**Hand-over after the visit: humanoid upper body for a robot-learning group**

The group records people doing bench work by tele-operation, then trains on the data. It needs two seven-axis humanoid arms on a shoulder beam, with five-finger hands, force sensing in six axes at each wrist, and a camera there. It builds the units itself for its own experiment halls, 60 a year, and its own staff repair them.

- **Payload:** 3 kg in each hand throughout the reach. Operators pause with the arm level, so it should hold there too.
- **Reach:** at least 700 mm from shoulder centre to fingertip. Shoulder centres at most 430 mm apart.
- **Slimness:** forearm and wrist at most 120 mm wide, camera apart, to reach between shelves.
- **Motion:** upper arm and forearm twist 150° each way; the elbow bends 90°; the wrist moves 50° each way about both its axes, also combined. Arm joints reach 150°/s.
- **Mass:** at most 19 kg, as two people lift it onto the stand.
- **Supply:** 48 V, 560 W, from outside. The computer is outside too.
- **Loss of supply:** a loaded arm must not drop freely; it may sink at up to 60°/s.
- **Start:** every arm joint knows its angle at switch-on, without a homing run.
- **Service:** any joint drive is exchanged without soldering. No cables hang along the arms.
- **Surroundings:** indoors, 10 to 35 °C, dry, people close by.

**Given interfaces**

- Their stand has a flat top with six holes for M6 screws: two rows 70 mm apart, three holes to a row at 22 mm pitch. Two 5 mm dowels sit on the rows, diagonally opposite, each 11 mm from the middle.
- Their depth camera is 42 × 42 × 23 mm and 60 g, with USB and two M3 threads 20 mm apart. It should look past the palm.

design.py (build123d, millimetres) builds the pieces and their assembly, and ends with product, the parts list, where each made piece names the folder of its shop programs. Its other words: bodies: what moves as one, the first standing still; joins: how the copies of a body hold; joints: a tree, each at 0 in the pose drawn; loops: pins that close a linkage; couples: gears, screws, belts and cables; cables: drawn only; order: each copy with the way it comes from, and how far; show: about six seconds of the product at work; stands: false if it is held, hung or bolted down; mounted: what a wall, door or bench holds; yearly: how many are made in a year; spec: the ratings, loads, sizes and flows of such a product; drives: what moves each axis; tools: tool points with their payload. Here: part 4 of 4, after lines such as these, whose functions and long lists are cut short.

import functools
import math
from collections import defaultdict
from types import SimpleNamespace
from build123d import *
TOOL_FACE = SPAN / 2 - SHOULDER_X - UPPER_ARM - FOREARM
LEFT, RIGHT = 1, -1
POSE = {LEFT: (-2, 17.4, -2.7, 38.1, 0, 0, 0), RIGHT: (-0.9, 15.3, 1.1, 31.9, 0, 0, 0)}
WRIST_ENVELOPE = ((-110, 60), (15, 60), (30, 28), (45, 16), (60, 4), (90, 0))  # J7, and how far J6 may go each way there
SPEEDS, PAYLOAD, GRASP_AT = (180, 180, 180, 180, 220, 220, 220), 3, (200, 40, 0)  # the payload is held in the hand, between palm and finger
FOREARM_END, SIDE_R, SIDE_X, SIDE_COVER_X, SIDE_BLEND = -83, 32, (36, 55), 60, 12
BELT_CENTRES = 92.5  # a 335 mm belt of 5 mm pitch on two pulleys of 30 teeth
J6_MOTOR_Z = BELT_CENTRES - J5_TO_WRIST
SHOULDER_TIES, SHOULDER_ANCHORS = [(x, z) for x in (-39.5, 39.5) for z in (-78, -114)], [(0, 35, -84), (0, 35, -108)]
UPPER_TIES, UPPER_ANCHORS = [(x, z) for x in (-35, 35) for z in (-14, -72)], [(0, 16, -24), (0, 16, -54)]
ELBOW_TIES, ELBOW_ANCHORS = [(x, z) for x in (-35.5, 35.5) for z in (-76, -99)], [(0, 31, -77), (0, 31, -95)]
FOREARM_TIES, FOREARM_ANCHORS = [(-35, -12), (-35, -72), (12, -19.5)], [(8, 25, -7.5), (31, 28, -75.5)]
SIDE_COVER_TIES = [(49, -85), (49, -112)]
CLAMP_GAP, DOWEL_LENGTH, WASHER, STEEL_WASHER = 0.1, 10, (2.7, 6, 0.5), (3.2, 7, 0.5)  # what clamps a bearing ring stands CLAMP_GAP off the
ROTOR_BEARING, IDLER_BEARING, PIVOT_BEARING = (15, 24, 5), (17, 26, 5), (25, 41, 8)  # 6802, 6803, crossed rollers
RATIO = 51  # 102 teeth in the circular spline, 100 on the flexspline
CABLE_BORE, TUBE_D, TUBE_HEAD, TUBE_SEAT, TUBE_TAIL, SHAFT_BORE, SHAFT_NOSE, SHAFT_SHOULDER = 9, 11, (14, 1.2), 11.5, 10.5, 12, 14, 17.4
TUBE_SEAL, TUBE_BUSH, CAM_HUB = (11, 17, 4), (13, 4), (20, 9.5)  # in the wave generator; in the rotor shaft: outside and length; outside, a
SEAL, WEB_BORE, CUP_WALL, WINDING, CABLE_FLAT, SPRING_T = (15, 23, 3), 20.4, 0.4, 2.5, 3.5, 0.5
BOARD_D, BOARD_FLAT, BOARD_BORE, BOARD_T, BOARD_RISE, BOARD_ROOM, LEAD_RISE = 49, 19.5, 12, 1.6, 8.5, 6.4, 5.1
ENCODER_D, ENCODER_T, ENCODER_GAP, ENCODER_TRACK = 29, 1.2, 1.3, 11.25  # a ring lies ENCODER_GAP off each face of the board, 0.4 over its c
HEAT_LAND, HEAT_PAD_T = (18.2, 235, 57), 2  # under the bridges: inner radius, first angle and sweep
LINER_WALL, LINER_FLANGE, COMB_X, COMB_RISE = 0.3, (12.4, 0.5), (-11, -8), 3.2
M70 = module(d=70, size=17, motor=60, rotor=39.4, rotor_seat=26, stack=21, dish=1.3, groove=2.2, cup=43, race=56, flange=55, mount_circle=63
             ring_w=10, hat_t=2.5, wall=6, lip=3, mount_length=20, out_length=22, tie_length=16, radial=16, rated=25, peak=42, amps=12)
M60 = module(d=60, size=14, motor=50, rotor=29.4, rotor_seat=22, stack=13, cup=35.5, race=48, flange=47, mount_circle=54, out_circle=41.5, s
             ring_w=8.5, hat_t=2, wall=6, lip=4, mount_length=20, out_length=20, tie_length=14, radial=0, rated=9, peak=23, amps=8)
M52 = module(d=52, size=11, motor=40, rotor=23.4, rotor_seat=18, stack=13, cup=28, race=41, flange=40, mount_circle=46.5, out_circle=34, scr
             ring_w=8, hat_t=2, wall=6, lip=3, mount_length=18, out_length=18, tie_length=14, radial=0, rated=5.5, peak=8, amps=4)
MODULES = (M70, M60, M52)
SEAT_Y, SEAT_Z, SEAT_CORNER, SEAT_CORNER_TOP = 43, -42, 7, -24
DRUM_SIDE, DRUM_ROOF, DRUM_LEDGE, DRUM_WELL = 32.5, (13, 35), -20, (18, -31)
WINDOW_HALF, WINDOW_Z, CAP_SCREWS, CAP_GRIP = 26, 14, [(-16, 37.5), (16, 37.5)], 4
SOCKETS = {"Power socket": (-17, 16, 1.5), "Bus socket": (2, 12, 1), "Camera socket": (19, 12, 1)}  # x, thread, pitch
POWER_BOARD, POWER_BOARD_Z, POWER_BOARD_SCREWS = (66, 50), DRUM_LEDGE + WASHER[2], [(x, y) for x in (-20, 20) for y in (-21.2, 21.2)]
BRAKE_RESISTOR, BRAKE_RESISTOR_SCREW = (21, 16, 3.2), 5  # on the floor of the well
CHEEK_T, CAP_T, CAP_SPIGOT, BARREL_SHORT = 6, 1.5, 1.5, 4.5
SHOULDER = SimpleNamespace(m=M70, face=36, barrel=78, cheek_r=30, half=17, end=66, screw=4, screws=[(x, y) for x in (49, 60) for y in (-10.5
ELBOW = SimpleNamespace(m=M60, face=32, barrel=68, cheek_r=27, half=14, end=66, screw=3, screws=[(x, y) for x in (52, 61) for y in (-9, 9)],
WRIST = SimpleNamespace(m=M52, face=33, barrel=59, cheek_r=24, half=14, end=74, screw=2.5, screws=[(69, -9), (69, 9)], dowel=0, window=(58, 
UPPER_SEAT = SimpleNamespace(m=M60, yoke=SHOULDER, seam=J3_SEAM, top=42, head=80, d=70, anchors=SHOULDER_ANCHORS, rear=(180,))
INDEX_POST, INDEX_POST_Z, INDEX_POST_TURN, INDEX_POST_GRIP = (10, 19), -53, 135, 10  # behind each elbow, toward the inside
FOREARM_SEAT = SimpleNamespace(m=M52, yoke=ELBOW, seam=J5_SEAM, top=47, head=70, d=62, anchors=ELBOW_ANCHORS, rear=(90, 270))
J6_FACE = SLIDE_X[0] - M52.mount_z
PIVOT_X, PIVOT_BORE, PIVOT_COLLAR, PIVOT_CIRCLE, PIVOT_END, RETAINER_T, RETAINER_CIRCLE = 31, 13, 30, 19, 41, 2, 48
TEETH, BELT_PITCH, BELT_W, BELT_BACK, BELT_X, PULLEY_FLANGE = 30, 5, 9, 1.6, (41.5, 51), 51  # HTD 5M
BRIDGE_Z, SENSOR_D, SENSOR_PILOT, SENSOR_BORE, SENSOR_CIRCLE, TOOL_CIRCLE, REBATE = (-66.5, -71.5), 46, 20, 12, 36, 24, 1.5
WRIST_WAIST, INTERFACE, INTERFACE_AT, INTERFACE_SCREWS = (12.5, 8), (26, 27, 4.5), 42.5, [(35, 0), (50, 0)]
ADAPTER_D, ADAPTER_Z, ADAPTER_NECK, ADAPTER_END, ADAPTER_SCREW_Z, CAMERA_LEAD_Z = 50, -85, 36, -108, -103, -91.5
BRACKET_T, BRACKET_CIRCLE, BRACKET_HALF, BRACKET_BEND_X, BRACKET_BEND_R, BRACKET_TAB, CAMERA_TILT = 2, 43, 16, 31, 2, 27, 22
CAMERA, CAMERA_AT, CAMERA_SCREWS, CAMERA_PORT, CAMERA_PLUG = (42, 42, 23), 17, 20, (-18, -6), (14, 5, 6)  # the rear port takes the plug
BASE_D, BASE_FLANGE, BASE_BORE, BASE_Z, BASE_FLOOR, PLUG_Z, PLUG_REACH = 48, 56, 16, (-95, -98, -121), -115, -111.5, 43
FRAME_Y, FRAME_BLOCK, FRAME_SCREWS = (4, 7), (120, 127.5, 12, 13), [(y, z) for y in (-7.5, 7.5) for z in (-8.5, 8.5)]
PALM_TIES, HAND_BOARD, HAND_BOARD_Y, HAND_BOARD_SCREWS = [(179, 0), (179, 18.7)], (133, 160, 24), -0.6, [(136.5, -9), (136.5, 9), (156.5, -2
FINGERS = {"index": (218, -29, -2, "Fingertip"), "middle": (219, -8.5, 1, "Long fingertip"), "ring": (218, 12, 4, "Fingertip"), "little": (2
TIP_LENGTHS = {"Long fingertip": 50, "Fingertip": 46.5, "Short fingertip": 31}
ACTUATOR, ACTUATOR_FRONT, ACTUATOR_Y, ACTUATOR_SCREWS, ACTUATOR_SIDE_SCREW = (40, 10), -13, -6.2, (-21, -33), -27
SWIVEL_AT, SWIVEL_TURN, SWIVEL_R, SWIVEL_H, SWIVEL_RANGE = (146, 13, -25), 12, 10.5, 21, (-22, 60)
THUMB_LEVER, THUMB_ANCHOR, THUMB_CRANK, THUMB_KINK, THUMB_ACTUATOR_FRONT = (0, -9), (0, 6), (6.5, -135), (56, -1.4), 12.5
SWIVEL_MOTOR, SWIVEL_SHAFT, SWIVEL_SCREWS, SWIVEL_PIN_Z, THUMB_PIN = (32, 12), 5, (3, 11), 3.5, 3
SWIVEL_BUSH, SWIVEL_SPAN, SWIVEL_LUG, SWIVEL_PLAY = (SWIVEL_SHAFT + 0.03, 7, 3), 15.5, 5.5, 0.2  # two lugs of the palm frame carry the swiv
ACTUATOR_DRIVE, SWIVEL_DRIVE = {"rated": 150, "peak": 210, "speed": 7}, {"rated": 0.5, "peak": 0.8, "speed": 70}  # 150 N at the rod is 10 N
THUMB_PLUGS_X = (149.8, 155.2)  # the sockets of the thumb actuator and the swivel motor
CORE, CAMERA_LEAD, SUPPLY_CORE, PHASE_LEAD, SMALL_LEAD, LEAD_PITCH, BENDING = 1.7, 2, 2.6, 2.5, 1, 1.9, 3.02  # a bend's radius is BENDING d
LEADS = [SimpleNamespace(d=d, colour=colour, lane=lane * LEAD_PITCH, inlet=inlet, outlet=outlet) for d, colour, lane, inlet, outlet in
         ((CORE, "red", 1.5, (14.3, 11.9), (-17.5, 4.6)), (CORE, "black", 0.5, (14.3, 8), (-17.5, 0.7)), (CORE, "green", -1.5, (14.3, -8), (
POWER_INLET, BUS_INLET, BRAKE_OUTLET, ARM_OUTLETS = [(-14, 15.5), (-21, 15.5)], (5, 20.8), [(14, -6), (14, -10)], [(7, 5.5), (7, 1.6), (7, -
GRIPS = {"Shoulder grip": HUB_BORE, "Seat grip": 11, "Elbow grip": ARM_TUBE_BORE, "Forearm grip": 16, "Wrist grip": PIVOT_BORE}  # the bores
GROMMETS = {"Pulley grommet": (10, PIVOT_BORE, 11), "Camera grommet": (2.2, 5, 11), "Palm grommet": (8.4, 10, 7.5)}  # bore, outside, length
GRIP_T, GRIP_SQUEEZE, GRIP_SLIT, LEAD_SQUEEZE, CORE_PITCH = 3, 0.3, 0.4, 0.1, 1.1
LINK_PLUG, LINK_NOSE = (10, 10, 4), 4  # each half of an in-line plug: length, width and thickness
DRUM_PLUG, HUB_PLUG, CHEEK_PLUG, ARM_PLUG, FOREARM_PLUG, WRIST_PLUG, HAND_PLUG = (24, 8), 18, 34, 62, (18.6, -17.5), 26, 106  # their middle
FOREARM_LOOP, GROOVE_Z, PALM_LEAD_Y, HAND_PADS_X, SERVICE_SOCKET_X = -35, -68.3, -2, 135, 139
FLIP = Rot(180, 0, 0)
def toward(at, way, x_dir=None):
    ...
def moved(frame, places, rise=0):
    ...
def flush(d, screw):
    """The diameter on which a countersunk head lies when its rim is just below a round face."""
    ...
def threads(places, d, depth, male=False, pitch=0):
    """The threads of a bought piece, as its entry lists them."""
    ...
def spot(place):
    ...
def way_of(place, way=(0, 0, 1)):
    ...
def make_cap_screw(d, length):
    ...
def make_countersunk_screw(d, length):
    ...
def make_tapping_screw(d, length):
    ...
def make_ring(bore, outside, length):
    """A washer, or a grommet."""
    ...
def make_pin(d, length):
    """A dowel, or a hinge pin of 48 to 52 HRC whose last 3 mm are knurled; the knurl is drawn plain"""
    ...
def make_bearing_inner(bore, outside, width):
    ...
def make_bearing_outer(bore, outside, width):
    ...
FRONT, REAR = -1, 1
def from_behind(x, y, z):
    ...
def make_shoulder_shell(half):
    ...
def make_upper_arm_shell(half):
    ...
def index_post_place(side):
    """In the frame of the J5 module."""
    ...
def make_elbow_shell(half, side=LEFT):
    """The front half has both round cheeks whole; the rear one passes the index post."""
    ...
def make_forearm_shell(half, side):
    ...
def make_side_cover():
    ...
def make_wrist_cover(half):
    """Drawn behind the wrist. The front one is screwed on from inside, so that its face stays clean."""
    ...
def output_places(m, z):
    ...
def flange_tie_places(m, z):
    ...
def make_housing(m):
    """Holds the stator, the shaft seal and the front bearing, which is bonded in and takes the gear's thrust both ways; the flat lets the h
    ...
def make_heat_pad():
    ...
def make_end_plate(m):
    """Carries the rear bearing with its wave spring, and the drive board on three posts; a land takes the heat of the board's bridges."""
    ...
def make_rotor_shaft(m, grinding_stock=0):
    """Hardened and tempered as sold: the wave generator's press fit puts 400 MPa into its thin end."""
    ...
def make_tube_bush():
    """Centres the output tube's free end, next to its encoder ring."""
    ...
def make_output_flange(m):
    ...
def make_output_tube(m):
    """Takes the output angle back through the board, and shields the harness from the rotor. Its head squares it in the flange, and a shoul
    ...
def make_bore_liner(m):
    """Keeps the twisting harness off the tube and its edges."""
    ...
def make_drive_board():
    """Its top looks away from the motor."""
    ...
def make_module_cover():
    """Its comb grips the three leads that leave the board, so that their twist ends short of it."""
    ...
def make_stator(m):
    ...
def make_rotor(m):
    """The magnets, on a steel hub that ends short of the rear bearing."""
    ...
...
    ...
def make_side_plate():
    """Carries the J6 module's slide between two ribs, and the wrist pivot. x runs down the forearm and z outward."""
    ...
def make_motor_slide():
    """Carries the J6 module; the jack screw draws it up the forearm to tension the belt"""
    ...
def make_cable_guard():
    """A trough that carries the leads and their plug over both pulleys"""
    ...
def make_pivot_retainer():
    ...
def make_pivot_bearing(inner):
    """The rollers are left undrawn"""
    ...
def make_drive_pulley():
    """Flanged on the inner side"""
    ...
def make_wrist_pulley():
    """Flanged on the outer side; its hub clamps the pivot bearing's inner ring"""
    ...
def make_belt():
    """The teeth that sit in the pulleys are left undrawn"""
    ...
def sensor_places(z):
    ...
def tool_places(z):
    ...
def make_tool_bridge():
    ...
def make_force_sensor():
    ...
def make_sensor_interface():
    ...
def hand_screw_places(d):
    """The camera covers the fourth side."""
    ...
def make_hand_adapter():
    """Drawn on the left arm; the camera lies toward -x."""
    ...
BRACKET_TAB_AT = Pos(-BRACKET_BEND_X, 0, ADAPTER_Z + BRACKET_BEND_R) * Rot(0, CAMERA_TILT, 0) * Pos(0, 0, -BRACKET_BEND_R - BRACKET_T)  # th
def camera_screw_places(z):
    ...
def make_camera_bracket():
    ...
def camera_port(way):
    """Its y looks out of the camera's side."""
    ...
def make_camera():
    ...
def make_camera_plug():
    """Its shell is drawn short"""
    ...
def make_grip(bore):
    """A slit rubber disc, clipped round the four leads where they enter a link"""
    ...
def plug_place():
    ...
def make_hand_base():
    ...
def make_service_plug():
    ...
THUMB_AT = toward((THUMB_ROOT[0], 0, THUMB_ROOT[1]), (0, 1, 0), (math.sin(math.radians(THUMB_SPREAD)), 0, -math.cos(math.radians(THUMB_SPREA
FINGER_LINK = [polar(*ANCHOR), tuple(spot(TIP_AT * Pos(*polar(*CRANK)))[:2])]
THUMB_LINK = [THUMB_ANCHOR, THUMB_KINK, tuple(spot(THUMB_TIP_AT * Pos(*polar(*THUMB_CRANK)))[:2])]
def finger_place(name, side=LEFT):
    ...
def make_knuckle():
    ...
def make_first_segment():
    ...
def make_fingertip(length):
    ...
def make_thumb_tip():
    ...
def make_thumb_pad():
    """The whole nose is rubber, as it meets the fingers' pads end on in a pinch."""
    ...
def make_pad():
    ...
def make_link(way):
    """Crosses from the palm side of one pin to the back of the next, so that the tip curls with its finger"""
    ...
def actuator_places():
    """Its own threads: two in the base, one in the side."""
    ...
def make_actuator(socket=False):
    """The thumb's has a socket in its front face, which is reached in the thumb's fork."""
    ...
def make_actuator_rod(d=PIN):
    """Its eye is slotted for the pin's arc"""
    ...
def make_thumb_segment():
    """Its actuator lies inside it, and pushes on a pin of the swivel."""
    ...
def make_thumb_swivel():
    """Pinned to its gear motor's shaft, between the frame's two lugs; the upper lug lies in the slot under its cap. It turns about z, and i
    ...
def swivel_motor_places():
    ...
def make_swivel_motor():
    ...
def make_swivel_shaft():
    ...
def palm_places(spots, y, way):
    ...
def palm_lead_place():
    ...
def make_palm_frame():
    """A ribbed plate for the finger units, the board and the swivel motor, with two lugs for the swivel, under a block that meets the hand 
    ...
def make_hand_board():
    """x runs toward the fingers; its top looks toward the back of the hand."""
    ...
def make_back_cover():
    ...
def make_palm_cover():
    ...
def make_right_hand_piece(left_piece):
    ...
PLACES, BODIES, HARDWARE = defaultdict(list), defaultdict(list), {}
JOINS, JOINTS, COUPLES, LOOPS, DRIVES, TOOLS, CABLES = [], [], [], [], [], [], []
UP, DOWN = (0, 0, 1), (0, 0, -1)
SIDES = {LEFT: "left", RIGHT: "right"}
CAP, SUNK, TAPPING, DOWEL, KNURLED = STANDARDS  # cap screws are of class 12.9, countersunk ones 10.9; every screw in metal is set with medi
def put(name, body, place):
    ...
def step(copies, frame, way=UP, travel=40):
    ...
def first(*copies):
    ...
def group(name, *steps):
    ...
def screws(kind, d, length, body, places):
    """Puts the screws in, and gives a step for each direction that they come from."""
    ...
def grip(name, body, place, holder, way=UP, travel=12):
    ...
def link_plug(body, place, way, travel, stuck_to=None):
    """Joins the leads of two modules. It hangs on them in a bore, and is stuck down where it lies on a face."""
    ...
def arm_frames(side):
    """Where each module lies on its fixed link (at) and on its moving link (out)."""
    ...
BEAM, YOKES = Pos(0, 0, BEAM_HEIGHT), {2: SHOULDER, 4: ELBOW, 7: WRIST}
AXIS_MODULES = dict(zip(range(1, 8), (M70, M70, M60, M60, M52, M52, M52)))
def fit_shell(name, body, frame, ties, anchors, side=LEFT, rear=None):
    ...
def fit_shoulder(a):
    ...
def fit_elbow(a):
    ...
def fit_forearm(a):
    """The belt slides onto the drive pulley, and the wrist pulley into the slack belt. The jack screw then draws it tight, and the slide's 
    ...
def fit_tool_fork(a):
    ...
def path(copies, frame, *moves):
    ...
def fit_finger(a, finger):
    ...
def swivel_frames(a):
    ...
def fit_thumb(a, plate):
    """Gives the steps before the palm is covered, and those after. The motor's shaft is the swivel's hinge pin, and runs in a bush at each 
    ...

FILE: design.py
def fit_hand(a):
    body, frame, tool, side = a.body[7], a.hand, a.tool, a.name.title()
    board, ties = frame * toward((0, HAND_BOARD_Y, 0), (0, -1, 0), (1, 0, 0)), [(x, a.side * z) for x, z in PALM_TIES]
    plate = put(f"{side} palm frame", body, frame)
    swivel, thumb = fit_thumb(a, plate)
    TOOLS.append({"on": plate, "at": spot(frame * Pos(GRASP_AT)), "payload_kg": PAYLOAD})
    return [group(f"{a.name} hand set", first(plate), grip("Palm grommet", body, frame * palm_lead_place() * FLIP, plate, DOWN), *(s for finger in FINGERS for s in fit_finger(a, finger)), *swivel,
                  step(put("Hand board", body, board), board, UP, 10), *screws(CAP, 2, 6, body, [board * Pos(x, y, BOARD_T) for x, y in HAND_BOARD_SCREWS]),
                  step(put("Hand base", body, tool), tool, UP, 10), *screws(CAP, 3, 10, body, [tool * Pos(x, y, BASE_FLOOR) for x, y in FRAME_SCREWS]),
                  step(put("Service plug", body, tool * plug_place()), tool * plug_place(), UP, 10),
                  step(put(f"{side} hand back", body, frame), frame, (0, -1, 0), 30), step(put(f"{side} palm", body, frame), frame, (0, 1, 0), 30),
                  *screws(TAPPING, 2.2, 13, body, moved(frame, palm_places(ties, FRAME_Y[1] + 3, 1))), *thumb),
            step(f"@{a.name} hand set", tool, DOWN, 20), *screws(SUNK, 3, 12, body, moved(tool, hand_screw_places(flush(BASE_D, 3))))]


def fit_shells(a):
    forearm, frame, post = a.body[5], a.link[4], a.at[5] * index_post_place(a.side)
    return [*fit_shell("Shoulder {} shell", a.body[2], a.link[1], SHOULDER_TIES, SHOULDER_ANCHORS), *fit_shell("Elbow {} shell", a.body[4], a.link[3], ELBOW_TIES, ELBOW_ANCHORS, rear=f"{a.name.title()} elbow rear shell"),
            step(put("Index post", a.body[4], post), post, UP, 20), *screws(CAP, 3, 16, a.body[4], [post * Pos(0, 0, INDEX_POST_GRIP)]),
            *fit_shell("Upper arm {} shell", a.body[3], a.link[2], UPPER_TIES, UPPER_ANCHORS), *fit_shell(a.name.title() + " forearm {} shell", forearm, frame, FOREARM_TIES, FOREARM_ANCHORS, a.side),
            step(put("Side cover", forearm, frame * Rot(0, 0, 90 - 90 * a.side)), a.plate, UP, 20), *screws(TAPPING, 2.2, 6.5, forearm, [frame * from_behind(a.side * x, SIDE_R, z) for x, z in SIDE_COVER_TIES])]


def fit_beam():
    """The power board slides in from the drum's end; nylon washers hold its underside off the metal."""
    board, resistor = BEAM * Pos(0, 0, POWER_BOARD_Z), BEAM * Pos(0, 0, DRUM_WELL[1])
    return [first(put("Centre beam", "beam", BEAM)), step(put("Brake resistor", "beam", resistor), BEAM, UP, 80), *screws(CAP, 3, 8, "beam", [resistor * Pos(-BRAKE_RESISTOR_SCREW, 0, BRAKE_RESISTOR[2])]),
            step([put("Nylon washer", "beam", BEAM * Pos(x, y, DRUM_LEDGE)) for x, y in POWER_BOARD_SCREWS], BEAM, UP, 70),
            path(put("Power board", "beam", board), BEAM, (0, 0, 3), (80, 0, 0)), *screws(CAP, 2.5, 6, "beam", [board * Pos(x, y, BOARD_T) for x, y in POWER_BOARD_SCREWS]),
            *(step(put(name, "beam", BEAM * socket_place(name)), BEAM, (0, 1, 0), 15) for name in SOCKETS)]


def fit_beam_cap():
    return [*(path(link_plug("beam", a.plug[1], UP, 0)["put"], a.plug[1], (-LINK_PLUG[0], 0, 0), (0, 0, 50)) for a in ARMS),
            step(put("Beam cap", "beam", BEAM), BEAM, UP, 40), *screws(CAP, 3, 8, "beam", [BEAM * Pos(x, y, WINDOW_Z + CAP_GRIP) for x, y in CAP_SCREWS])]


# ---------------------------------------------------------------- Harness
def through(body, frame, at, way):
    return [body, spot(frame * Pos(at)), way_of(frame, Vector(way).normalized())]


def cable(d, colour, points):
    return {"d": d, "finish": f"{colour} plastic", "through": points}


def on(frame, *corners):
    return [(frame * Pos(corner)).position for corner in corners]


def bent(body, spots, d, ends=(True, True)):
    """Points along straight runs between spots, with an arc at each corner."""
    radius, ways = BENDING * d, [(q - p).normalized() for p, q in zip(spots, spots[1:])]
    points = [(spots[0], ways[0])] * ends[0]
    for p, u, v in zip(spots[1:], ways, ways[1:]):
        half = math.radians(u.get_angle(v)) / 2
        if half > 0.01:
            points += [(p - u * radius * math.tan(half), u), (p + (v - u).normalized() * radius * (1 / math.cos(half) - 1), u + v), (p + v * radius * math.tan(half), v)]
    points += [(spots[-1], ways[-1])] * ends[1]
    return [through(body, Pos(), *point) for point, before in zip(points, [None, *points]) if not before or (point[0] - before[0]).length > 0.3]


def lay(d, colour, body, spots):
    CABLES.append(cable(d, colour, bent(body, spots, d)))


def plug_end(a, k, lead, way):
    return on(a.plug[k], (way * LINK_PLUG[0], lead.lane, 0))


def into_module(a, k, lead):
    """From plug k to the lead's pad on module k; the camera's lead passes the board, into the bore."""
    m, at, y, body, start, points = AXIS_MODULES[k], a.at[k], lead.lane, a.body[k - 1], plug_end(a, k, lead, 1), []
    level = {1: m.lead_z - 4.5, 6: FOREARM_LOOP - J6_FACE}.get(k, m.lead_z)
    if k == 7:
        points = bent(a.body[5], start + on(a.plug[k], (BELT_CENTRES / 2, y, 0), (BELT_CENTRES / 2, y, 20)), lead.d, (True, False))
        start = on(a.barrel[k], (PIVOT_X + 1 + GRIP_T, y, 0))
    if k in YOKES:
        way = on(at, *((m.d / 2 - CABLE_FLAT / 2, y, z) for z in (-output_z(YOKES[k]), level)))
    elif k - 1 in YOKES:
        way = on(at, (YOKES[k - 1].face + CHEEK_T + LINK_PLUG[2] / 2, y, level), (m.d / 2 - 2.5, y, level))
    else:
        way = on(a.plug[k], (LINK_PLUG[0] + 6, y, 0)) if k == 1 else on(at, (-J6_MOTOR_Z - FOREARM_PLUG[0], y, level))
    x, y, z = (*lead.inlet, m.board_z - BOARD_T) if lead.inlet else (0, y, 0)
    return points + bent(body, start + way + on(at, (x, y, level), (x, y, z)), lead.d, (True, bool(lead.inlet)))


def out_of_module(a, k, lead):
    """From the lead's pad, through the comb, into the bore."""
    m, y = AXIS_MODULES[k], lead.lane
    corners = (*lead.outlet, m.board_z - BOARD_T), (*lead.outlet, m.lead_z), (COMB_X[0] - 0.7, y, m.lead_z), (0, y, m.lead_z), (0, y, 0)
    return bent(a.body[k - 1], on(a.at[k], *corners), lead.d, (True, False))


def to_plug(a, k, lead):
    """From the output face of module k to the next plug."""
    x, _, z = (a.plug[k + 1].inverse() * a.out[k]).position
    return bent(a.body[5 if k == 6 else k], on(a.plug[k + 1], (x, lead.lane, z), *[(x, lead.lane, 0)] * (abs(z) > 1)) + plug_end(a, k + 1, lead, -1), lead.d)


def into_tool(a, lead):
    """From the plug behind J7, along the bridge's groove, into the force sensor's bore."""
    over, y = WRIST.face + CHEEK_T + LINK_PLUG[2] / 2, -lead.lane
    return bent(a.body[7], plug_end(a, 8, lead, 1) + on(a.fork[7], (-GROOVE_Z, y, over), (-GROOVE_Z, y, 0), (TOOL_FACE, y, 0)), lead.d, (True, False))


def lay_into_hand(a, d, colour, lane, points):
    """Ends these points on the hand's plug, and goes on from there to the pad on its board."""
    hand, lying = a.body[7], HAND_BOARD_Y - BOARD_T - d / 2
    CABLES.append(cable(d, colour, [*points, through(hand, a.plug[9], (-LINK_PLUG[0], lane, 0), (1, 0, 0))]))
    run = (HAND_PLUG + LINK_PLUG[0], PALM_LEAD_Y), (FRAME_BLOCK[1] - 2.5, PALM_LEAD_Y), (HAND_BOARD[0], lying), (HAND_PADS_X, lying)
    CABLES.append(cable(d, colour, [through(hand, a.hand, (x, y, lane), (1, 0, 0)) for x, y in run]))

def lay_harness(a):
    hand, side, (*powered, camera) = a.body[7], a.side, LEADS
    for lead, (x, y) in zip(powered, ARM_OUTLETS):
        lay(lead.d, lead.colour, "beam", on(BEAM, (side * x, side * y, POWER_BOARD_Z + BOARD_T), (side * x, side * lead.lane, DRUM_PLUG[1])) + plug_end(a, 1, lead, -1))
        for k in AXIS_MODULES:
            CABLES.extend(cable(lead.d, lead.colour, points) for points in (into_module(a, k, lead), out_of_module(a, k, lead) + to_plug(a, k, lead)))
        lay_into_hand(a, lead.d, lead.colour, lead.lane, into_tool(a, lead))
    x, z = SOCKETS["Camera socket"][0], side * 1.3 - 2
    lay(camera.d, camera.colour, "beam", on(BEAM, (x, SEAT_Y - 12, z), (x, 22 + side, z), (side * 3, 12 + side, DRUM_PLUG[1]), (side * 3, side * camera.lane, DRUM_PLUG[1])) + plug_end(a, 1, camera, -1))
    CABLES.extend(cable(camera.d, camera.colour, into_module(a, k, camera) + to_plug(a, k, camera)) for k in AXIS_MODULES)
    (length, reach, _), port = CAMERA_PLUG, BRACKET_TAB_AT * camera_port(side)
    end = (port * Pos(length / 2, reach / 2, 0)).position
    run = (0, 0, -TOOL_FACE), (0, 0, CAMERA_LEAD_Z), (-24.5, 0, CAMERA_LEAD_Z), (-24.5, end.Y, CAMERA_LEAD_Z), (end.X + (end.Z - CAMERA_LEAD_Z) / math.tan(math.radians(CAMERA_TILT)), end.Y, CAMERA_LEAD_Z), end
    CABLES.append(cable(camera.d, "black", into_tool(a, camera) + bent(hand, on(a.tool, *run), camera.d, (False, True))))
    behind, box = -WRIST.face - CHEEK_T - 2, INTERFACE_AT + INTERFACE[0] / 2
    lay(SMALL_LEAD, "grey", hand, on(a.fork[7], (box, 1, behind), (-GROOVE_Z, 1, behind), (-GROOVE_Z, 1, -8), (-BRIDGE_Z[1] - 1, 1, -4.5), (TOOL_FACE - 5, 1, -5.5)))
    lay_into_hand(a, SMALL_LEAD, "grey", camera.lane, bent(hand, on(a.fork[7], (box, -1, behind), (-GROOVE_Z, -1, behind), (-GROOVE_Z, -1, -4), (TOOL_FACE, -1, -4)), SMALL_LEAD))
    lay(SMALL_LEAD, "green", hand, on(a.tool, (BASE_D / 2 - 6.5, 0, PLUG_Z), (4.8, 0, PLUG_Z), (4.8, 0, -SERVICE_SOCKET_X)))
    for colour, beside in (("red", CORE_PITCH / 2), ("black", -CORE_PITCH / 2)):
        lay_hand_cores(a, colour, beside)


def lay_hand_cores(a, colour, beside):
    """One of the two motor cores of each drive in the hand; the three cores of its position sensor run with them"""
    hand, side, (_, swivel_at), (thumb_x, swivel_x), socket = a.body[7], a.side, swivel_frames(a), (x + beside for x in THUMB_PLUGS_X), FRAME_Y[0] - 0.4
    for finger in FINGERS:
        back = through(hand, a.hand * finger_place(finger, side), (ACTUATOR_FRONT - ACTUATOR[0], ACTUATOR_Y, beside), (-1, 0, 0))
        CABLES.append(cable(SMALL_LEAD, colour, [back, through(hand, a.hand, (HAND_BOARD[1] - 9, HAND_BOARD_Y - 4.4, side * (FINGERS[finger][1] * 0.6 - 1) + beside), (-1, 0, 0))]))
    lay(SMALL_LEAD, colour, hand, on(a.hand, (swivel_x, SWIVEL_AT[1] + 1, side * (SWIVEL_AT[2] + SWIVEL_MOTOR[1] / 2)), (swivel_x, SWIVEL_AT[1] + 1, 0), (swivel_x, socket, 0)))
    root = on(swivel_at * THUMB_AT, *((u, v, beside - side * 2.6) for u, v in ((THUMB_ACTUATOR_FRONT, THUMB_LEVER[1] + 3.3), (8.5, THUMB_LEVER[1] + 3.3), (8.5, 6))))
    down = on(a.hand, (thumb_x - 2, 17, -side * 13), (thumb_x, 17, 0), (thumb_x, socket, 0))
    CABLES.append(cable(SMALL_LEAD, colour, bent(f"{a.name} thumb", root, SMALL_LEAD) + bent(hand, down, SMALL_LEAD)))


def lay_beam_leads():
    top, back, floor = POWER_BOARD_Z + BOARD_T, SEAT_Y - 12, DRUM_WELL[1] + BRAKE_RESISTOR[2] / 2
    for colour, beside, inlet, (x, y) in zip(("red", "black"), (1.5, -1.5), POWER_INLET, BRAKE_OUTLET):
        lay(SUPPLY_CORE, colour, "beam", on(BEAM, (SOCKETS["Power socket"][0] + beside, back, -2), (*inlet, -2), (*inlet, top)))
        lay(CORE, "white", "beam", on(BEAM, (BRAKE_RESISTOR[0] / 2, y + 4, floor), (x, y, floor), (x, y, POWER_BOARD_Z)))
    lay(PHASE_LEAD, "black", "beam", on(BEAM, (SOCKETS["Bus socket"][0], back, -2), (*BUS_INLET, -2), (*BUS_INLET, top + 4)))


ARMS = [arm_frames(side) for side in SIDES]
ORDER = [*fit_beam(), *(s for a in ARMS for fit in (fit_shoulder, fit_elbow, fit_forearm, fit_tool_fork, fit_hand, fit_shells) for s in fit(a)), *fit_beam_cap()]
lay_beam_leads()
for arm in ARMS:
    lay_harness(arm)


def copies(name, piece):
    return [place * piece for place in PLACES[name]]


if __name__ == "__main__":
    assembly = Compound(children=[
        *copies("Centre beam", make_centre_beam()),  # Centre beam
        *copies("Brake resistor", make_brake_resistor()),  # Brake resistor
        *copies("Nylon washer", make_ring(*WASHER)),  # Nylon washer
        *copies("Power board", make_power_board()),  # Power board
        *copies("Power socket", make_socket(SOCKETS["Power socket"][1])),  # Power socket
        *copies("Bus socket", make_socket(SOCKETS["Bus socket"][1])),  # Bus socket
        *copies("Camera socket", make_socket(SOCKETS["Camera socket"][1])),  # Camera socket
        *copies("Sleeve", make_sleeve()),  # Sleeve
        *copies("Housing 70", make_housing(M70)),  # Housing 70
        *copies("Shaft seal", make_shaft_seal(*SEAL)),  # Shaft seal
        *copies("Stator 70", make_stator(M70)),  # Stator 70
        *copies("Rotor shaft 70", make_rotor_shaft(M70)),  # Rotor shaft 70
        *copies("Rotor 70", make_rotor(M70)),  # Rotor 70
        *copies("End plate 70", make_end_plate(M70)),  # End plate 70
        *copies("Rotor bearing inner ring", make_bearing_inner(*ROTOR_BEARING)),  # Rotor bearing inner ring
        *copies("Rotor bearing outer ring", make_bearing_outer(*ROTOR_BEARING)),  # Rotor bearing outer ring
        *copies("Wave spring", make_wave_spring()),  # Wave spring
        *copies("Heat pad", make_heat_pad()),  # Heat pad
        *copies("Tube bush", make_tube_bush()),  # Tube bush
        *copies("Tube seal", make_shaft_seal(*TUBE_SEAL)),  # Tube seal
        *copies("Wave generator 70", make_wave_generator(M70)),  # Wave generator 70
        *copies("Circular spline 70", make_circular_spline(M70)),  # Circular spline 70
        *copies("Flexspline 70", make_flexspline(M70)),  # Flexspline 70
        *copies("Output bearing inner ring 70", make_output_bearing_inner(M70)),  # Output bearing inner ring 70
        *copies("Output bearing outer ring 70", make_output_bearing_outer(M70)),  # Output bearing outer ring 70
        *copies("Output flange 70", make_output_flange(M70)),  # Output flange 70
        *copies("Output tube 70", make_output_tube(M70)),  # Output tube 70
        *copies("Bore liner 70", make_bore_liner(M70)),  # Bore liner 70
        *copies("Motor encoder ring", make_motor_encoder_ring()),  # Motor encoder ring
        *copies("Output encoder ring", make_output_encoder_ring()),  # Output encoder ring
        *copies("Drive board", make_drive_board()),  # Drive board
        *copies("Module cover", make_module_cover()),  # Module cover
        *copies("Link socket", make_link_socket()),  # Link socket
        *copies("Link plug", make_link_plug()),  # Link plug
        *copies("Shoulder hub", make_shoulder_hub()),  # Shoulder hub
        *copies("Index block", make_index_block()),  # Index block
        *copies("Sleeve pad", make_sleeve_pad()),  # Sleeve pad
        *copies("Shoulder grip", make_grip(GRIPS["Shoulder grip"])),  # Shoulder grip
        *copies("Shoulder carrier", make_shoulder_carrier()),  # Shoulder carrier
        *copies("Shoulder idler cap", make_idler_cap(SHOULDER)),  # Shoulder idler cap
        *copies("Idler bearing inner ring", make_bearing_inner(*IDLER_BEARING)),  # Idler bearing inner ring
        *copies("Idler bearing outer ring", make_bearing_outer(*IDLER_BEARING)),  # Idler bearing outer ring
        *copies("Housing 60", make_housing(M60)),  # Housing 60
        *copies("Stator 60", make_stator(M60)),  # Stator 60
        *copies("Rotor shaft 60", make_rotor_shaft(M60)),  # Rotor shaft 60
        *copies("Rotor 60", make_rotor(M60)),  # Rotor 60
        *copies("End plate 60", make_end_plate(M60)),  # End plate 60
        *copies("Wave generator 60", make_wave_generator(M60)),  # Wave generator 60
        *copies("Circular spline 60", make_circular_spline(M60)),  # Circular spline 60
        *copies("Flexspline 60", make_flexspline(M60)),  # Flexspline 60
        *copies("Output bearing inner ring 60", make_output_bearing_inner(M60)),  # Output bearing inner ring 60
        *copies("Output bearing outer ring 60", make_output_bearing_outer(M60)),  # Output bearing outer ring 60
        *copies("Output flange 60", make_output_flange(M60)),  # Output flange 60
        *copies("Output tube 60", make_output_tube(M60)),  # Output tube 60
        *copies("Bore liner 60", make_bore_liner(M60)),  # Bore liner 60
        *copies("Upper arm seat", make_seat(UPPER_SEAT)),  # Upper arm seat
        *copies("Seat grip", make_grip(GRIPS["Seat grip"])),  # Seat grip
        *copies("Shoulder drive cheek", make_drive_cheek(SHOULDER)),  # Shoulder drive cheek
        *copies("Shoulder idler cheek", make_idler_cheek(SHOULDER)),  # Shoulder idler cheek
        *copies("Upper arm tube", make_upper_arm_tube()),  # Upper arm tube
        *copies("Elbow grip", make_grip(GRIPS["Elbow grip"])),  # Elbow grip
        *copies("Elbow carrier", make_elbow_carrier()),  # Elbow carrier
        *copies("Elbow idler cap", make_idler_cap(ELBOW)),  # Elbow idler cap
        *copies("Housing 52", make_housing(M52)),  # Housing 52
        *copies("Stator 52", make_stator(M52)),  # Stator 52
        *copies("Rotor shaft 52", make_rotor_shaft(M52)),  # Rotor shaft 52
        *copies("Rotor 52", make_rotor(M52)),  # Rotor 52
        *copies("End plate 52", make_end_plate(M52)),  # End plate 52
        *copies("Wave generator 52", make_wave_generator(M52)),  # Wave generator 52
        *copies("Circular spline 52", make_circular_spline(M52)),  # Circular spline 52
        *copies("Flexspline 52", make_flexspline(M52)),  # Flexspline 52
        *copies("Output bearing inner ring 52", make_output_bearing_inner(M52)),  # Output bearing inner ring 52
        *copies("Output bearing outer ring 52", make_output_bearing_outer(M52)),  # Output bearing outer ring 52
        *copies("Output flange 52", make_output_flange(M52)),  # Output flange 52
        *copies("Output tube 52", make_output_tube(M52)),  # Output tube 52
        *copies("Bore liner 52", make_bore_liner(M52)),  # Bore liner 52
        *copies("Forearm seat", make_seat(FOREARM_SEAT)),  # Forearm seat
        *copies("Elbow drive cheek", make_drive_cheek(ELBOW)),  # Elbow drive cheek
        *copies("Elbow idler cheek", make_idler_cheek(ELBOW)),  # Elbow idler cheek
        *copies("Side plate", make_side_plate()),  # Side plate
        *copies("Motor slide", make_motor_slide()),  # Motor slide
        *copies("Cable guard", make_cable_guard()),  # Cable guard
        *copies("Washer M3", make_ring(*STEEL_WASHER)),  # Washer M3
        *copies("Wrist carrier", make_wrist_carrier()),  # Wrist carrier
        *copies("Wrist idler cap", make_idler_cap(WRIST)),  # Wrist idler cap
        *copies("Forearm top plate", make_forearm_top_plate()),  # Forearm top plate
        *copies("Pivot bearing inner ring", make_pivot_bearing(inner=True)),  # Pivot bearing inner ring
        *copies("Pivot bearing outer ring", make_pivot_bearing(inner=False)),  # Pivot bearing outer ring
        *copies("Drive pulley", make_drive_pulley()),  # Drive pulley
        *copies("Wrist pulley", make_wrist_pulley()),  # Wrist pulley
        *copies("Belt", make_belt()),  # Belt
        *copies("Forearm grip", make_grip(GRIPS["Forearm grip"])),  # Forearm grip
        *copies("Pivot retainer", make_pivot_retainer()),  # Pivot retainer
        *copies("Wrist grip", make_grip(GRIPS["Wrist grip"])),  # Wrist grip
        *copies("Force sensor", make_force_sensor()),  # Force sensor
        *copies("Hand adapter", make_hand_adapter()),  # Hand adapter
        *copies("Tool bridge", make_tool_bridge()),  # Tool bridge
        *copies("Wrist drive cheek", make_drive_cheek(WRIST)),  # Wrist drive cheek
        *copies("Wrist front cover", make_wrist_cover(FRONT)),  # Wrist front cover
        *copies("Wrist idler cheek", make_idler_cheek(WRIST)),  # Wrist idler cheek
        *copies("Sensor interface", make_sensor_interface()),  # Sensor interface
        *copies("Wrist rear cover", make_wrist_cover(REAR)),  # Wrist rear cover
        *copies("Pulley grommet", make_ring(*GROMMETS["Pulley grommet"])),  # Pulley grommet
        *copies("Camera grommet", make_ring(*GROMMETS["Camera grommet"])),  # Camera grommet
        *copies("Camera bracket", make_camera_bracket()),  # Camera bracket
        *copies("Camera", make_camera()),  # Camera
        *copies("Camera plug", make_camera_plug()),  # Camera plug
        *copies("Swivel bush", make_ring(*SWIVEL_BUSH)),  # Swivel bush
        *copies("Swivel motor", make_swivel_motor()),  # Swivel motor
        *copies("Swivel motor shaft", make_swivel_shaft()),  # Swivel motor shaft
        *copies("Thumb swivel", make_thumb_swivel()),  # Thumb swivel
        *copies("Thumb segment", make_thumb_segment()),  # Thumb segment
        *copies("Thumb tip", make_thumb_tip()),  # Thumb tip
        *copies("Thumb pad", make_thumb_pad()),  # Thumb pad
        *copies("Thumb actuator", make_actuator(socket=True)),  # Thumb actuator
        *copies("Thumb actuator rod", make_actuator_rod(THUMB_PIN)),  # Thumb actuator rod
        *copies("Pad", make_pad()),  # Pad
        *copies("Thumb link", make_link(THUMB_LINK)),  # Thumb link
        *copies("Finger actuator", make_actuator()),  # Finger actuator
        *copies("Finger actuator rod", make_actuator_rod()),  # Finger actuator rod
        *copies("Left palm frame", make_palm_frame()),  # Left palm frame
        *copies("Palm grommet", make_ring(*GROMMETS["Palm grommet"])),  # Palm grommet
        *copies("Knuckle", make_knuckle()),  # Knuckle
        *copies("First segment", make_first_segment()),  # First segment
        *copies("Fingertip", make_fingertip(TIP_LENGTHS["Fingertip"])),  # Fingertip
        *copies("Finger link", make_link(FINGER_LINK)),  # Finger link
        *copies("Long fingertip", make_fingertip(TIP_LENGTHS["Long fingertip"])),  # Long fingertip
        *copies("Short fingertip", make_fingertip(TIP_LENGTHS["Short fingertip"])),  # Short fingertip
        *copies("Hand board", make_hand_board()),  # Hand board
        *copies("Hand base", make_hand_base()),  # Hand base
        *copies("Service plug", make_service_plug()),  # Service plug
        *copies("Left hand back", make_back_cover()),  # Left hand back
        *copies("Left palm", make_palm_cover()),  # Left palm
        *copies("Shoulder rear shell", make_shoulder_shell(REAR)),  # Shoulder rear shell
        *copies("Shoulder front shell", make_shoulder_shell(FRONT)),  # Shoulder front shell
        *copies("Left elbow rear shell", make_elbow_shell(REAR, LEFT)),  # Left elbow rear shell
        *copies("Elbow front shell", make_elbow_shell(FRONT)),  # Elbow front shell
        *copies("Index post", make_index_post()),  # Index post
        *copies("Upper arm rear shell", make_upper_arm_shell(REAR)),  # Upper arm rear shell
        *copies("Upper arm front shell", make_upper_arm_shell(FRONT)),  # Upper arm front shell
        *copies("Left forearm rear shell", make_forearm_shell(REAR, LEFT)),  # Left forearm rear shell
        *copies("Left forearm front shell", make_forearm_shell(FRONT, LEFT)),  # Left forearm front shell
        *copies("Side cover", make_side_cover()),  # Side cover
        *copies("Right palm frame", make_right_hand_piece(make_palm_frame())),  # Right palm frame
        *copies("Right hand back", make_right_hand_piece(make_back_cover())),  # Right hand back
        *copies("Right palm", make_right_hand_piece(make_palm_cover())),  # Right palm
        *copies("Right elbow rear shell", make_elbow_shell(REAR, RIGHT)),  # Right elbow rear shell
        *copies("Right forearm rear shell", make_forearm_shell(REAR, RIGHT)),  # Right forearm rear shell
        *copies("Right forearm front shell", make_forearm_shell(FRONT, RIGHT)),  # Right forearm front shell
        *copies("Beam cap", make_beam_cap()),  # Beam cap
        *copies("Cap screw M2x6", make_cap_screw(2, 6)),  # Cap screw M2x6
        *copies("Cap screw M2x8", make_cap_screw(2, 8)),  # Cap screw M2x8
        *copies("Cap screw M2.5x6", make_cap_screw(2.5, 6)),  # Cap screw M2.5x6
        *copies("Cap screw M2.5x8", make_cap_screw(2.5, 8)),  # Cap screw M2.5x8
        *copies("Cap screw M2.5x10", make_cap_screw(2.5, 10)),  # Cap screw M2.5x10
        *copies("Cap screw M2.5x18", make_cap_screw(2.5, 18)),  # Cap screw M2.5x18
        *copies("Cap screw M3x6", make_cap_screw(3, 6)),  # Cap screw M3x6
        *copies("Cap screw M3x8", make_cap_screw(3, 8)),  # Cap screw M3x8
        *copies("Cap screw M3x10", make_cap_screw(3, 10)),  # Cap screw M3x10
        *copies("Cap screw M3x12", make_cap_screw(3, 12)),  # Cap screw M3x12
        *copies("Cap screw M3x16", make_cap_screw(3, 16)),  # Cap screw M3x16
        *copies("Cap screw M3x18", make_cap_screw(3, 18)),  # Cap screw M3x18
        *copies("Cap screw M3x20", make_cap_screw(3, 20)),  # Cap screw M3x20
        *copies("Cap screw M3x22", make_cap_screw(3, 22)),  # Cap screw M3x22
        *copies("Cap screw M4x10", make_cap_screw(4, 10)),  # Cap screw M4x10
        *copies("Countersunk screw M2x6", make_countersunk_screw(2, 6)),  # Countersunk screw M2x6
        *copies("Countersunk screw M2x10", make_countersunk_screw(2, 10)),  # Countersunk screw M2x10
        *copies("Countersunk screw M2x14", make_countersunk_screw(2, 14)),  # Countersunk screw M2x14
        *copies("Countersunk screw M2x16", make_countersunk_screw(2, 16)),  # Countersunk screw M2x16
        *copies("Countersunk screw M2.5x5", make_countersunk_screw(2.5, 5)),  # Countersunk screw M2.5x5
        *copies("Countersunk screw M2.5x6", make_countersunk_screw(2.5, 6)),  # Countersunk screw M2.5x6
        *copies("Countersunk screw M2.5x8", make_countersunk_screw(2.5, 8)),  # Countersunk screw M2.5x8
        *copies("Countersunk screw M2.5x10", make_countersunk_screw(2.5, 10)),  # Countersunk screw M2.5x10
        *copies("Countersunk screw M2.5x20", make_countersunk_screw(2.5, 20)),  # Countersunk screw M2.5x20
        *copies("Countersunk screw M3x10", make_countersunk_screw(3, 10)),  # Countersunk screw M3x10
        *copies("Countersunk screw M3x12", make_countersunk_screw(3, 12)),  # Countersunk screw M3x12
        *copies("Countersunk screw M4x12", make_countersunk_screw(4, 12)),  # Countersunk screw M4x12
        *copies("Countersunk screw M4x16", make_countersunk_screw(4, 16)),  # Countersunk screw M4x16
        *copies("Countersunk screw M4x18", make_countersunk_screw(4, 18)),  # Countersunk screw M4x18
        *copies("Dowel 3x10", make_pin(3, 10)),  # Dowel 3x10
        *copies("Dowel 4x10", make_pin(4, 10)),  # Dowel 4x10
        *copies("Pin 2x8", make_pin(2, 8)),  # Pin 2x8
        *copies("Pin 2x12", make_pin(2, 12)),  # Pin 2x12
        *copies("Pin 2x14", make_pin(2, 14)),  # Pin 2x14
        *copies("Pin 2x16", make_pin(2, 16)),  # Pin 2x16
        *copies("Pin 2x18", make_pin(2, 18)),  # Pin 2x18
        *copies("Pin 3x12", make_pin(3, 12)),  # Pin 3x12
        *copies("Pin 3x20", make_pin(3, 20)),  # Pin 3x20
        *copies("Tapping screw 2.2x6.5", make_tapping_screw(2.2, 6.5)),  # Tapping screw 2.2x6.5
        *copies("Tapping screw 2.2x9.5", make_tapping_screw(2.2, 9.5)),  # Tapping screw 2.2x9.5
        *copies("Tapping screw 2.2x13", make_tapping_screw(2.2, 13)),  # Tapping screw 2.2x13
        *copies("Tapping screw 2.9x13", make_tapping_screw(2.9, 13)),  # Tapping screw 2.9x13
    ])


# ---------------------------------------------------------------- The product
BLACK, GREY, SHELL = "black anodised aluminium", "aluminium", "#7d8187 paint"
REDUCER = {70: (44, 54, 40, 66, 108), 60: (24, 34, 24, 46, 62), 52: (11, 21, 17, 39, 45)}  # grams of cam, circular spline, flexspline, inner and outer ring
MOTOR = {70: (184, 81, "0.62 N m for good, 1.05 N m peak, 12 A"), 60: (84, 20, "0.27 N m for good, 0.57 N m peak, 8 A"), 52: (52, 12, "0.135 N m for good, 0.2 N m peak, 4 A")}


def made(material, finish, *names):
    return {name: {"folder": name.lower().replace(" ", "_"), "material": material, "finish": finish} for name in names}


def bought(what, finish, grams, **more):
    return {"bought": what, "finish": finish, "grams": grams, **more}


def module_pieces(m):
    d, (cam, spline, hat, inner, outer), (stator, rotor, rating) = m.d, REDUCER[m.d], MOTOR[m.d]
    reducer, motor = f"hollow strain wave reducer, size {m.size}, {m.d} mm, {RATIO}:1, with crossed-roller bearing", f"frameless motor {m.motor} x {m.stack}, 48 V, {rating}"
    return {**made("aluminium 7075-T6", BLACK, f"Housing {d}", f"End plate {d}", f"Output flange {d}"), **made("alloy steel 42CrMo4", "steel", f"Rotor shaft {d}"),
            **made("stainless steel 303", "stainless steel", f"Output tube {d}"), f"Bore liner {d}": bought(f"flanged nylon cable sleeve {CABLE_BORE} x {LINER_WALL}, cut to length", "white plastic", 0.6, material="PA6"),
            f"Stator {d}": bought(motor, "copper", stator), f"Rotor {d}": bought(motor, "steel", rotor),
            f"Wave generator {d}": bought(reducer, "steel", cam), f"Circular spline {d}": bought(reducer, "steel", spline), f"Flexspline {d}": bought(reducer, "steel", hat),
            f"Output bearing inner ring {d}": bought(reducer, "steel", inner, threads=threads(output_places(m, m.ring_z), m.screw, m.ring_w) + threads(flange_tie_places(m, m.ring_z), 2, m.ring_w)),
            f"Output bearing outer ring {d}": bought(reducer, "steel", outer)}


def moves(seconds, **angles):
    """Both arms go to these angles of the controller; grip, thumb and swivel are shares of their own travel."""
    move = {}
    for a in ARMS:
        for key, value in angles.items():
            if key[0] == "J":
                move[f"{a.name} {key}"] = round(value - POSE[a.side][int(key[1]) - 1], 1)
            else:
                names = [f"{a.name} {name}" for name in {"grip": [f"{finger} rod" for finger in FINGERS], "thumb": ["thumb rod"], "swivel": ["thumb swivel"]}[key]]
                move.update({j["name"]: round(value * j["range"][1], 2) for j in JOINTS if j["name"] in names})
    return {"move": move, "seconds": seconds}


ACTUATOR_NAME = "micro linear actuator with position sensor and slotted eye, 10 mm stroke, {rated} N, {speed} mm/s, 8 V, self-locking".format(**ACTUATOR_DRIVE)
THUMB_NAME = f"{ACTUATOR_NAME}, with a steel thrust bearing that holds 1000 N"
SWIVEL_NAME = "micro gear motor 12 x 32 with position sensor and a long cross-drilled shaft, 8 V, {rated} N m, self-locking, holds 1.5 N m".format(**SWIVEL_DRIVE)
LINK_NAME = "keyed in-line plug and socket with latch, 2 poles of 10 A and 8 signal poles"
PIVOT_NAME = "crossed-roller bearing {} x {} x {}".format(*PIVOT_BEARING)

product = {
    "name": "Dual seven-axis humanoid arms with five-finger hands",
    "yearly": 60,
    "pieces": {
        **made("aluminium 6061-T6", BLACK, "Centre beam", "Sleeve", "Index block", "Index post", "Sleeve pad", "Shoulder hub", "Upper arm seat", "Upper arm tube", "Forearm seat", "Forearm top plate", "Side plate", "Motor slide",
               "Pivot retainer", "Hand adapter", "Hand base", "Left palm frame", "Right palm frame", "Knuckle",
               *(f"{yoke} {part}" for yoke in ("Shoulder", "Elbow", "Wrist") for part in ("carrier", "idler cap", "drive cheek", "idler cheek"))),
        **made("aluminium 6061-T6", GREY, "Tool bridge"),
        **made("aluminium 7075-T6", GREY, "Drive pulley", "Wrist pulley"),
        **made("aluminium 5052-H32", BLACK, "Camera bracket"),
        **made("stainless steel 304", "stainless steel", "Finger link", "Thumb link"),
        **made("rubber NBR", "dark grey rubber", "Pad", *GRIPS),
        **made("rubber NBR", "#7d8187 rubber", "Thumb pad"),
        **made("acetal (POM)", "white plastic", "Tube bush"),

        **made("PA12", SHELL, *(f"{link} {half} shell" for link in ("Shoulder", "Upper arm", "Left forearm", "Right forearm") for half in ("front", "rear")),
               "Elbow front shell", "Left elbow rear shell", "Right elbow rear shell", "Side cover", "Wrist front cover", "Wrist rear cover",
               "Left hand back", "Right hand back", "Left palm", "Right palm", "First segment", *TIP_LENGTHS, "Thumb swivel", "Thumb segment", "Thumb tip"),
        **made("PA12", "black paint", "Beam cap"),
        **made("PA12", "dark grey plastic", "Module cover", "Cable guard"),
        **made("FR4", "green plastic", "Drive board", "Power board", "Hand board"),
        **{name: entry for m in MODULES for name, entry in module_pieces(m).items()},
        **{f"Rotor bearing {ring_name} ring": {"bought": "BEARING 6802"} for ring_name in ("inner", "outer")},
        **{f"Idler bearing {ring_name} ring": {"bought": "BEARING 6803"} for ring_name in ("inner", "outer")},
        "Pivot bearing inner ring": bought(PIVOT_NAME, "steel", 22),
        "Pivot bearing outer ring": bought(PIVOT_NAME, "steel", 28),
        **{name: bought("radial shaft seal {} x {} x {} NBR".format(*size), "black rubber", 1, material="rubber NBR") for name, size in (("Shaft seal", SEAL), ("Tube seal", TUBE_SEAL))},
        "Heat pad": bought(f"soft thermal gap pad, {HEAT_PAD_T} mm, 6 W/mK, self-adhesive, die-cut", "grey rubber", 0.7, material="silicone"),
        "Brake resistor": bought("thick-film power resistor 18 ohm 100 W, TO-247, insulated", "black plastic", 4),
        **{name: bought(LINK_NAME, "black plastic", 0.7) for name in ("Link socket", "Link plug")},
        "Camera plug": bought("right-angle USB micro-B plug, to solder", "black plastic", 1),
        "Swivel bush": bought("sintered bronze bush {:.0f} x {} x {}".format(*SWIVEL_BUSH), "bronze", 0.4, material="sintered bronze"),
        "Washer M3": {"bought": "ISO7089 M3"},
        "Wave spring": bought("wave spring washer for a 24 mm bearing, 1.5 mm free", "steel", 0.3, flexible=True),
        **{f"{use} encoder ring": bought(f"two-track nonius magnet ring {ENCODER_D} mm, 32 and 31 pole pairs, on a steel hub, bore {bore}", "dark grey plastic", 4) for use, bore in (("Motor", ROTOR_BEARING[0]), ("Output", TUBE_TAIL))},
        "Belt": bought(f"high-torque toothed belt HTD {round(2 * BELT_CENTRES + TEETH * BELT_PITCH)}-5M-{BELT_W} HP, for 350 N", "black rubber", 11, material="rubber CR"),
        **{name: bought("rubber sleeve grommet {} x {}, cut to {}".format(*size), "black rubber", 0.2, material="rubber NBR") for name, size in GROMMETS.items()},
        "Nylon washer": {"bought": "NYLON M2.5"},
        "Force sensor": bought("six-axis force and torque sensor 46 x 9, hollow, 200 N", "aluminium", 45, threads=threads(sensor_places(BRIDGE_Z[1]) + tool_places(-TOOL_FACE), 3, 6.5)),
        "Sensor interface": bought("force sensor interface, RS-232, 5 V", "aluminium", 7),
        "Camera": bought("depth camera 42 x 42 x 23, USB, 5 V", "#9a9da2 paint", 60, threads=threads(camera_screw_places(0), 3, 5)),
        **{f"{kind} actuator": bought(name, "black plastic", 16, threads=threads(actuator_places(), 2, 4.8)) for kind, name in (("Finger", ACTUATOR_NAME), ("Thumb", THUMB_NAME))},
        **{f"{kind} actuator rod": bought(name, "steel", 1.5) for kind, name in (("Finger", ACTUATOR_NAME), ("Thumb", THUMB_NAME))},
        "Swivel motor": bought(SWIVEL_NAME, "black plastic", 15, threads=threads(swivel_motor_places(), 2, 4)),
        "Swivel motor shaft": bought(SWIVEL_NAME, "steel", 3.5),
        "Service plug": bought("M5 panel plug, 4 poles, with its cap", "black plastic", 3, threads=threads([Pos()], 5, 6.5, True, 0.5)),
        **{name: bought(f"M{d} panel socket, keyed, {use}", "nickel", d, threads=threads([Pos()], d, 12, True, pitch))
           for (name, (_, d, pitch)), use in zip(SOCKETS.items(), ("48 V 25 A", "8 poles, CAN bus and two stop loops", "two USB lines"))},
        **HARDWARE,
    },
    "bodies": dict(BODIES),
    "joins": JOINS,
    "joints": JOINTS,
    "loops": LOOPS,
    "couples": COUPLES,
    "drives": DRIVES,
    "tools": TOOLS,
    # Electrics
    # 48 V (44 to 55), 12 A: outside battery or supply, Power socket, Power board (20 A input fuse, surge clamp, two stop switches in series, a 10 A fuse for each arm), then the red and black cores from drive to drive and on to the hand.
    # Braking: from 57 V a chopper on the Power board switches in the Brake resistor, 180 W, against 170 W from lowering both loaded arms at full speed. The clamp only guards the open switches against plugging in.
    # Stop: two loops through the stop button enter at the Bus socket, and each feeds the gate of its own switch; a break, or a short to 0 V, turns that switch off. The controller opens them singly at each start, and sees the voltage fall.
    # The button's third contact makes the controller brake all drives; 0.5 s later the switches cut all 14 drives and both hands.
    # Without supply each Drive board shorts its motor's windings, so that a loaded arm sinks at under 50 degrees a second and does not swing.
    # 12 V, 5 V and 3.3 V: converters on each Drive board, for its gate drivers, its two encoder chips and its controller. 8 V for the finger drives, 5 V for the force sensor and 3.3 V: converters on each Hand board.
    # Each joint motor (12, 8 or 4 A peak): the three half bridges of its own Drive board, by three wires through the end plate, drawn as one red lead
    # Each encoder ring has its own nonius chip, on opposite faces of that board, and gives its absolute angle by itself, at 18 bits. Lugs at 165 degrees either way keep J1, J3 and J5 within one turn, so that no two poses read alike.
    # CAN bus, timed by a crystal on each board: Bus socket, Power board, then the green pair from drive to drive and on to the Hand board and its Service plug.
    # Five finger actuators and the swivel motor (0.5 A each): the H-bridges of the Hand board, by the thin red and black cores. A shunt in each bridge gives the controller the grip force.
    # Force sensor: grey lead to its interface, and a second from there to the hand's plug. Camera: the blue lead from the Camera socket, through all seven bores, and a black one to the Camera plug.
    # Each module and each hand has its leads soldered in on the bench, and ends them in Link plugs and sockets, so that it comes off without a soldering iron. The small plugs on the boards are drawn as their sockets only
    # The leads are loose single cores, which wind round each other between a module cover's comb and the next link's grip or plug; they have 5 mm of slack there, enough for 540 degrees, and are drawn straight
    "cables": CABLES,
    "order": ORDER,
    "show": [moves(1.4, J1=25, J2=35, J3=-20, J4=60, J5=30, J6=-25, J7=30, swivel=0.8),
             moves(1.3, J1=40, J2=12, J3=0, J4=45, J5=0, J6=0, J7=0, swivel=0, thumb=-1),
             moves(1.0, grip=0.5, thumb=0),
             moves(1.2, J1=75, J4=95, J6=35),
             moves(1.4, J1=30, J2=100, J3=60, J4=60, J5=-90, J6=0, J7=-45),
             moves(1.0, grip=0),
             moves(1.3, J1=0, J2=17, J3=0, J4=40, J5=0, J7=0)],
    "stands": False,
    "mounted": ["Centre beam-1"],
    "spec": {"grams": 16400, "volts": 48, "watts": 560, "wrist_envelope": WRIST_ENVELOPE},
}
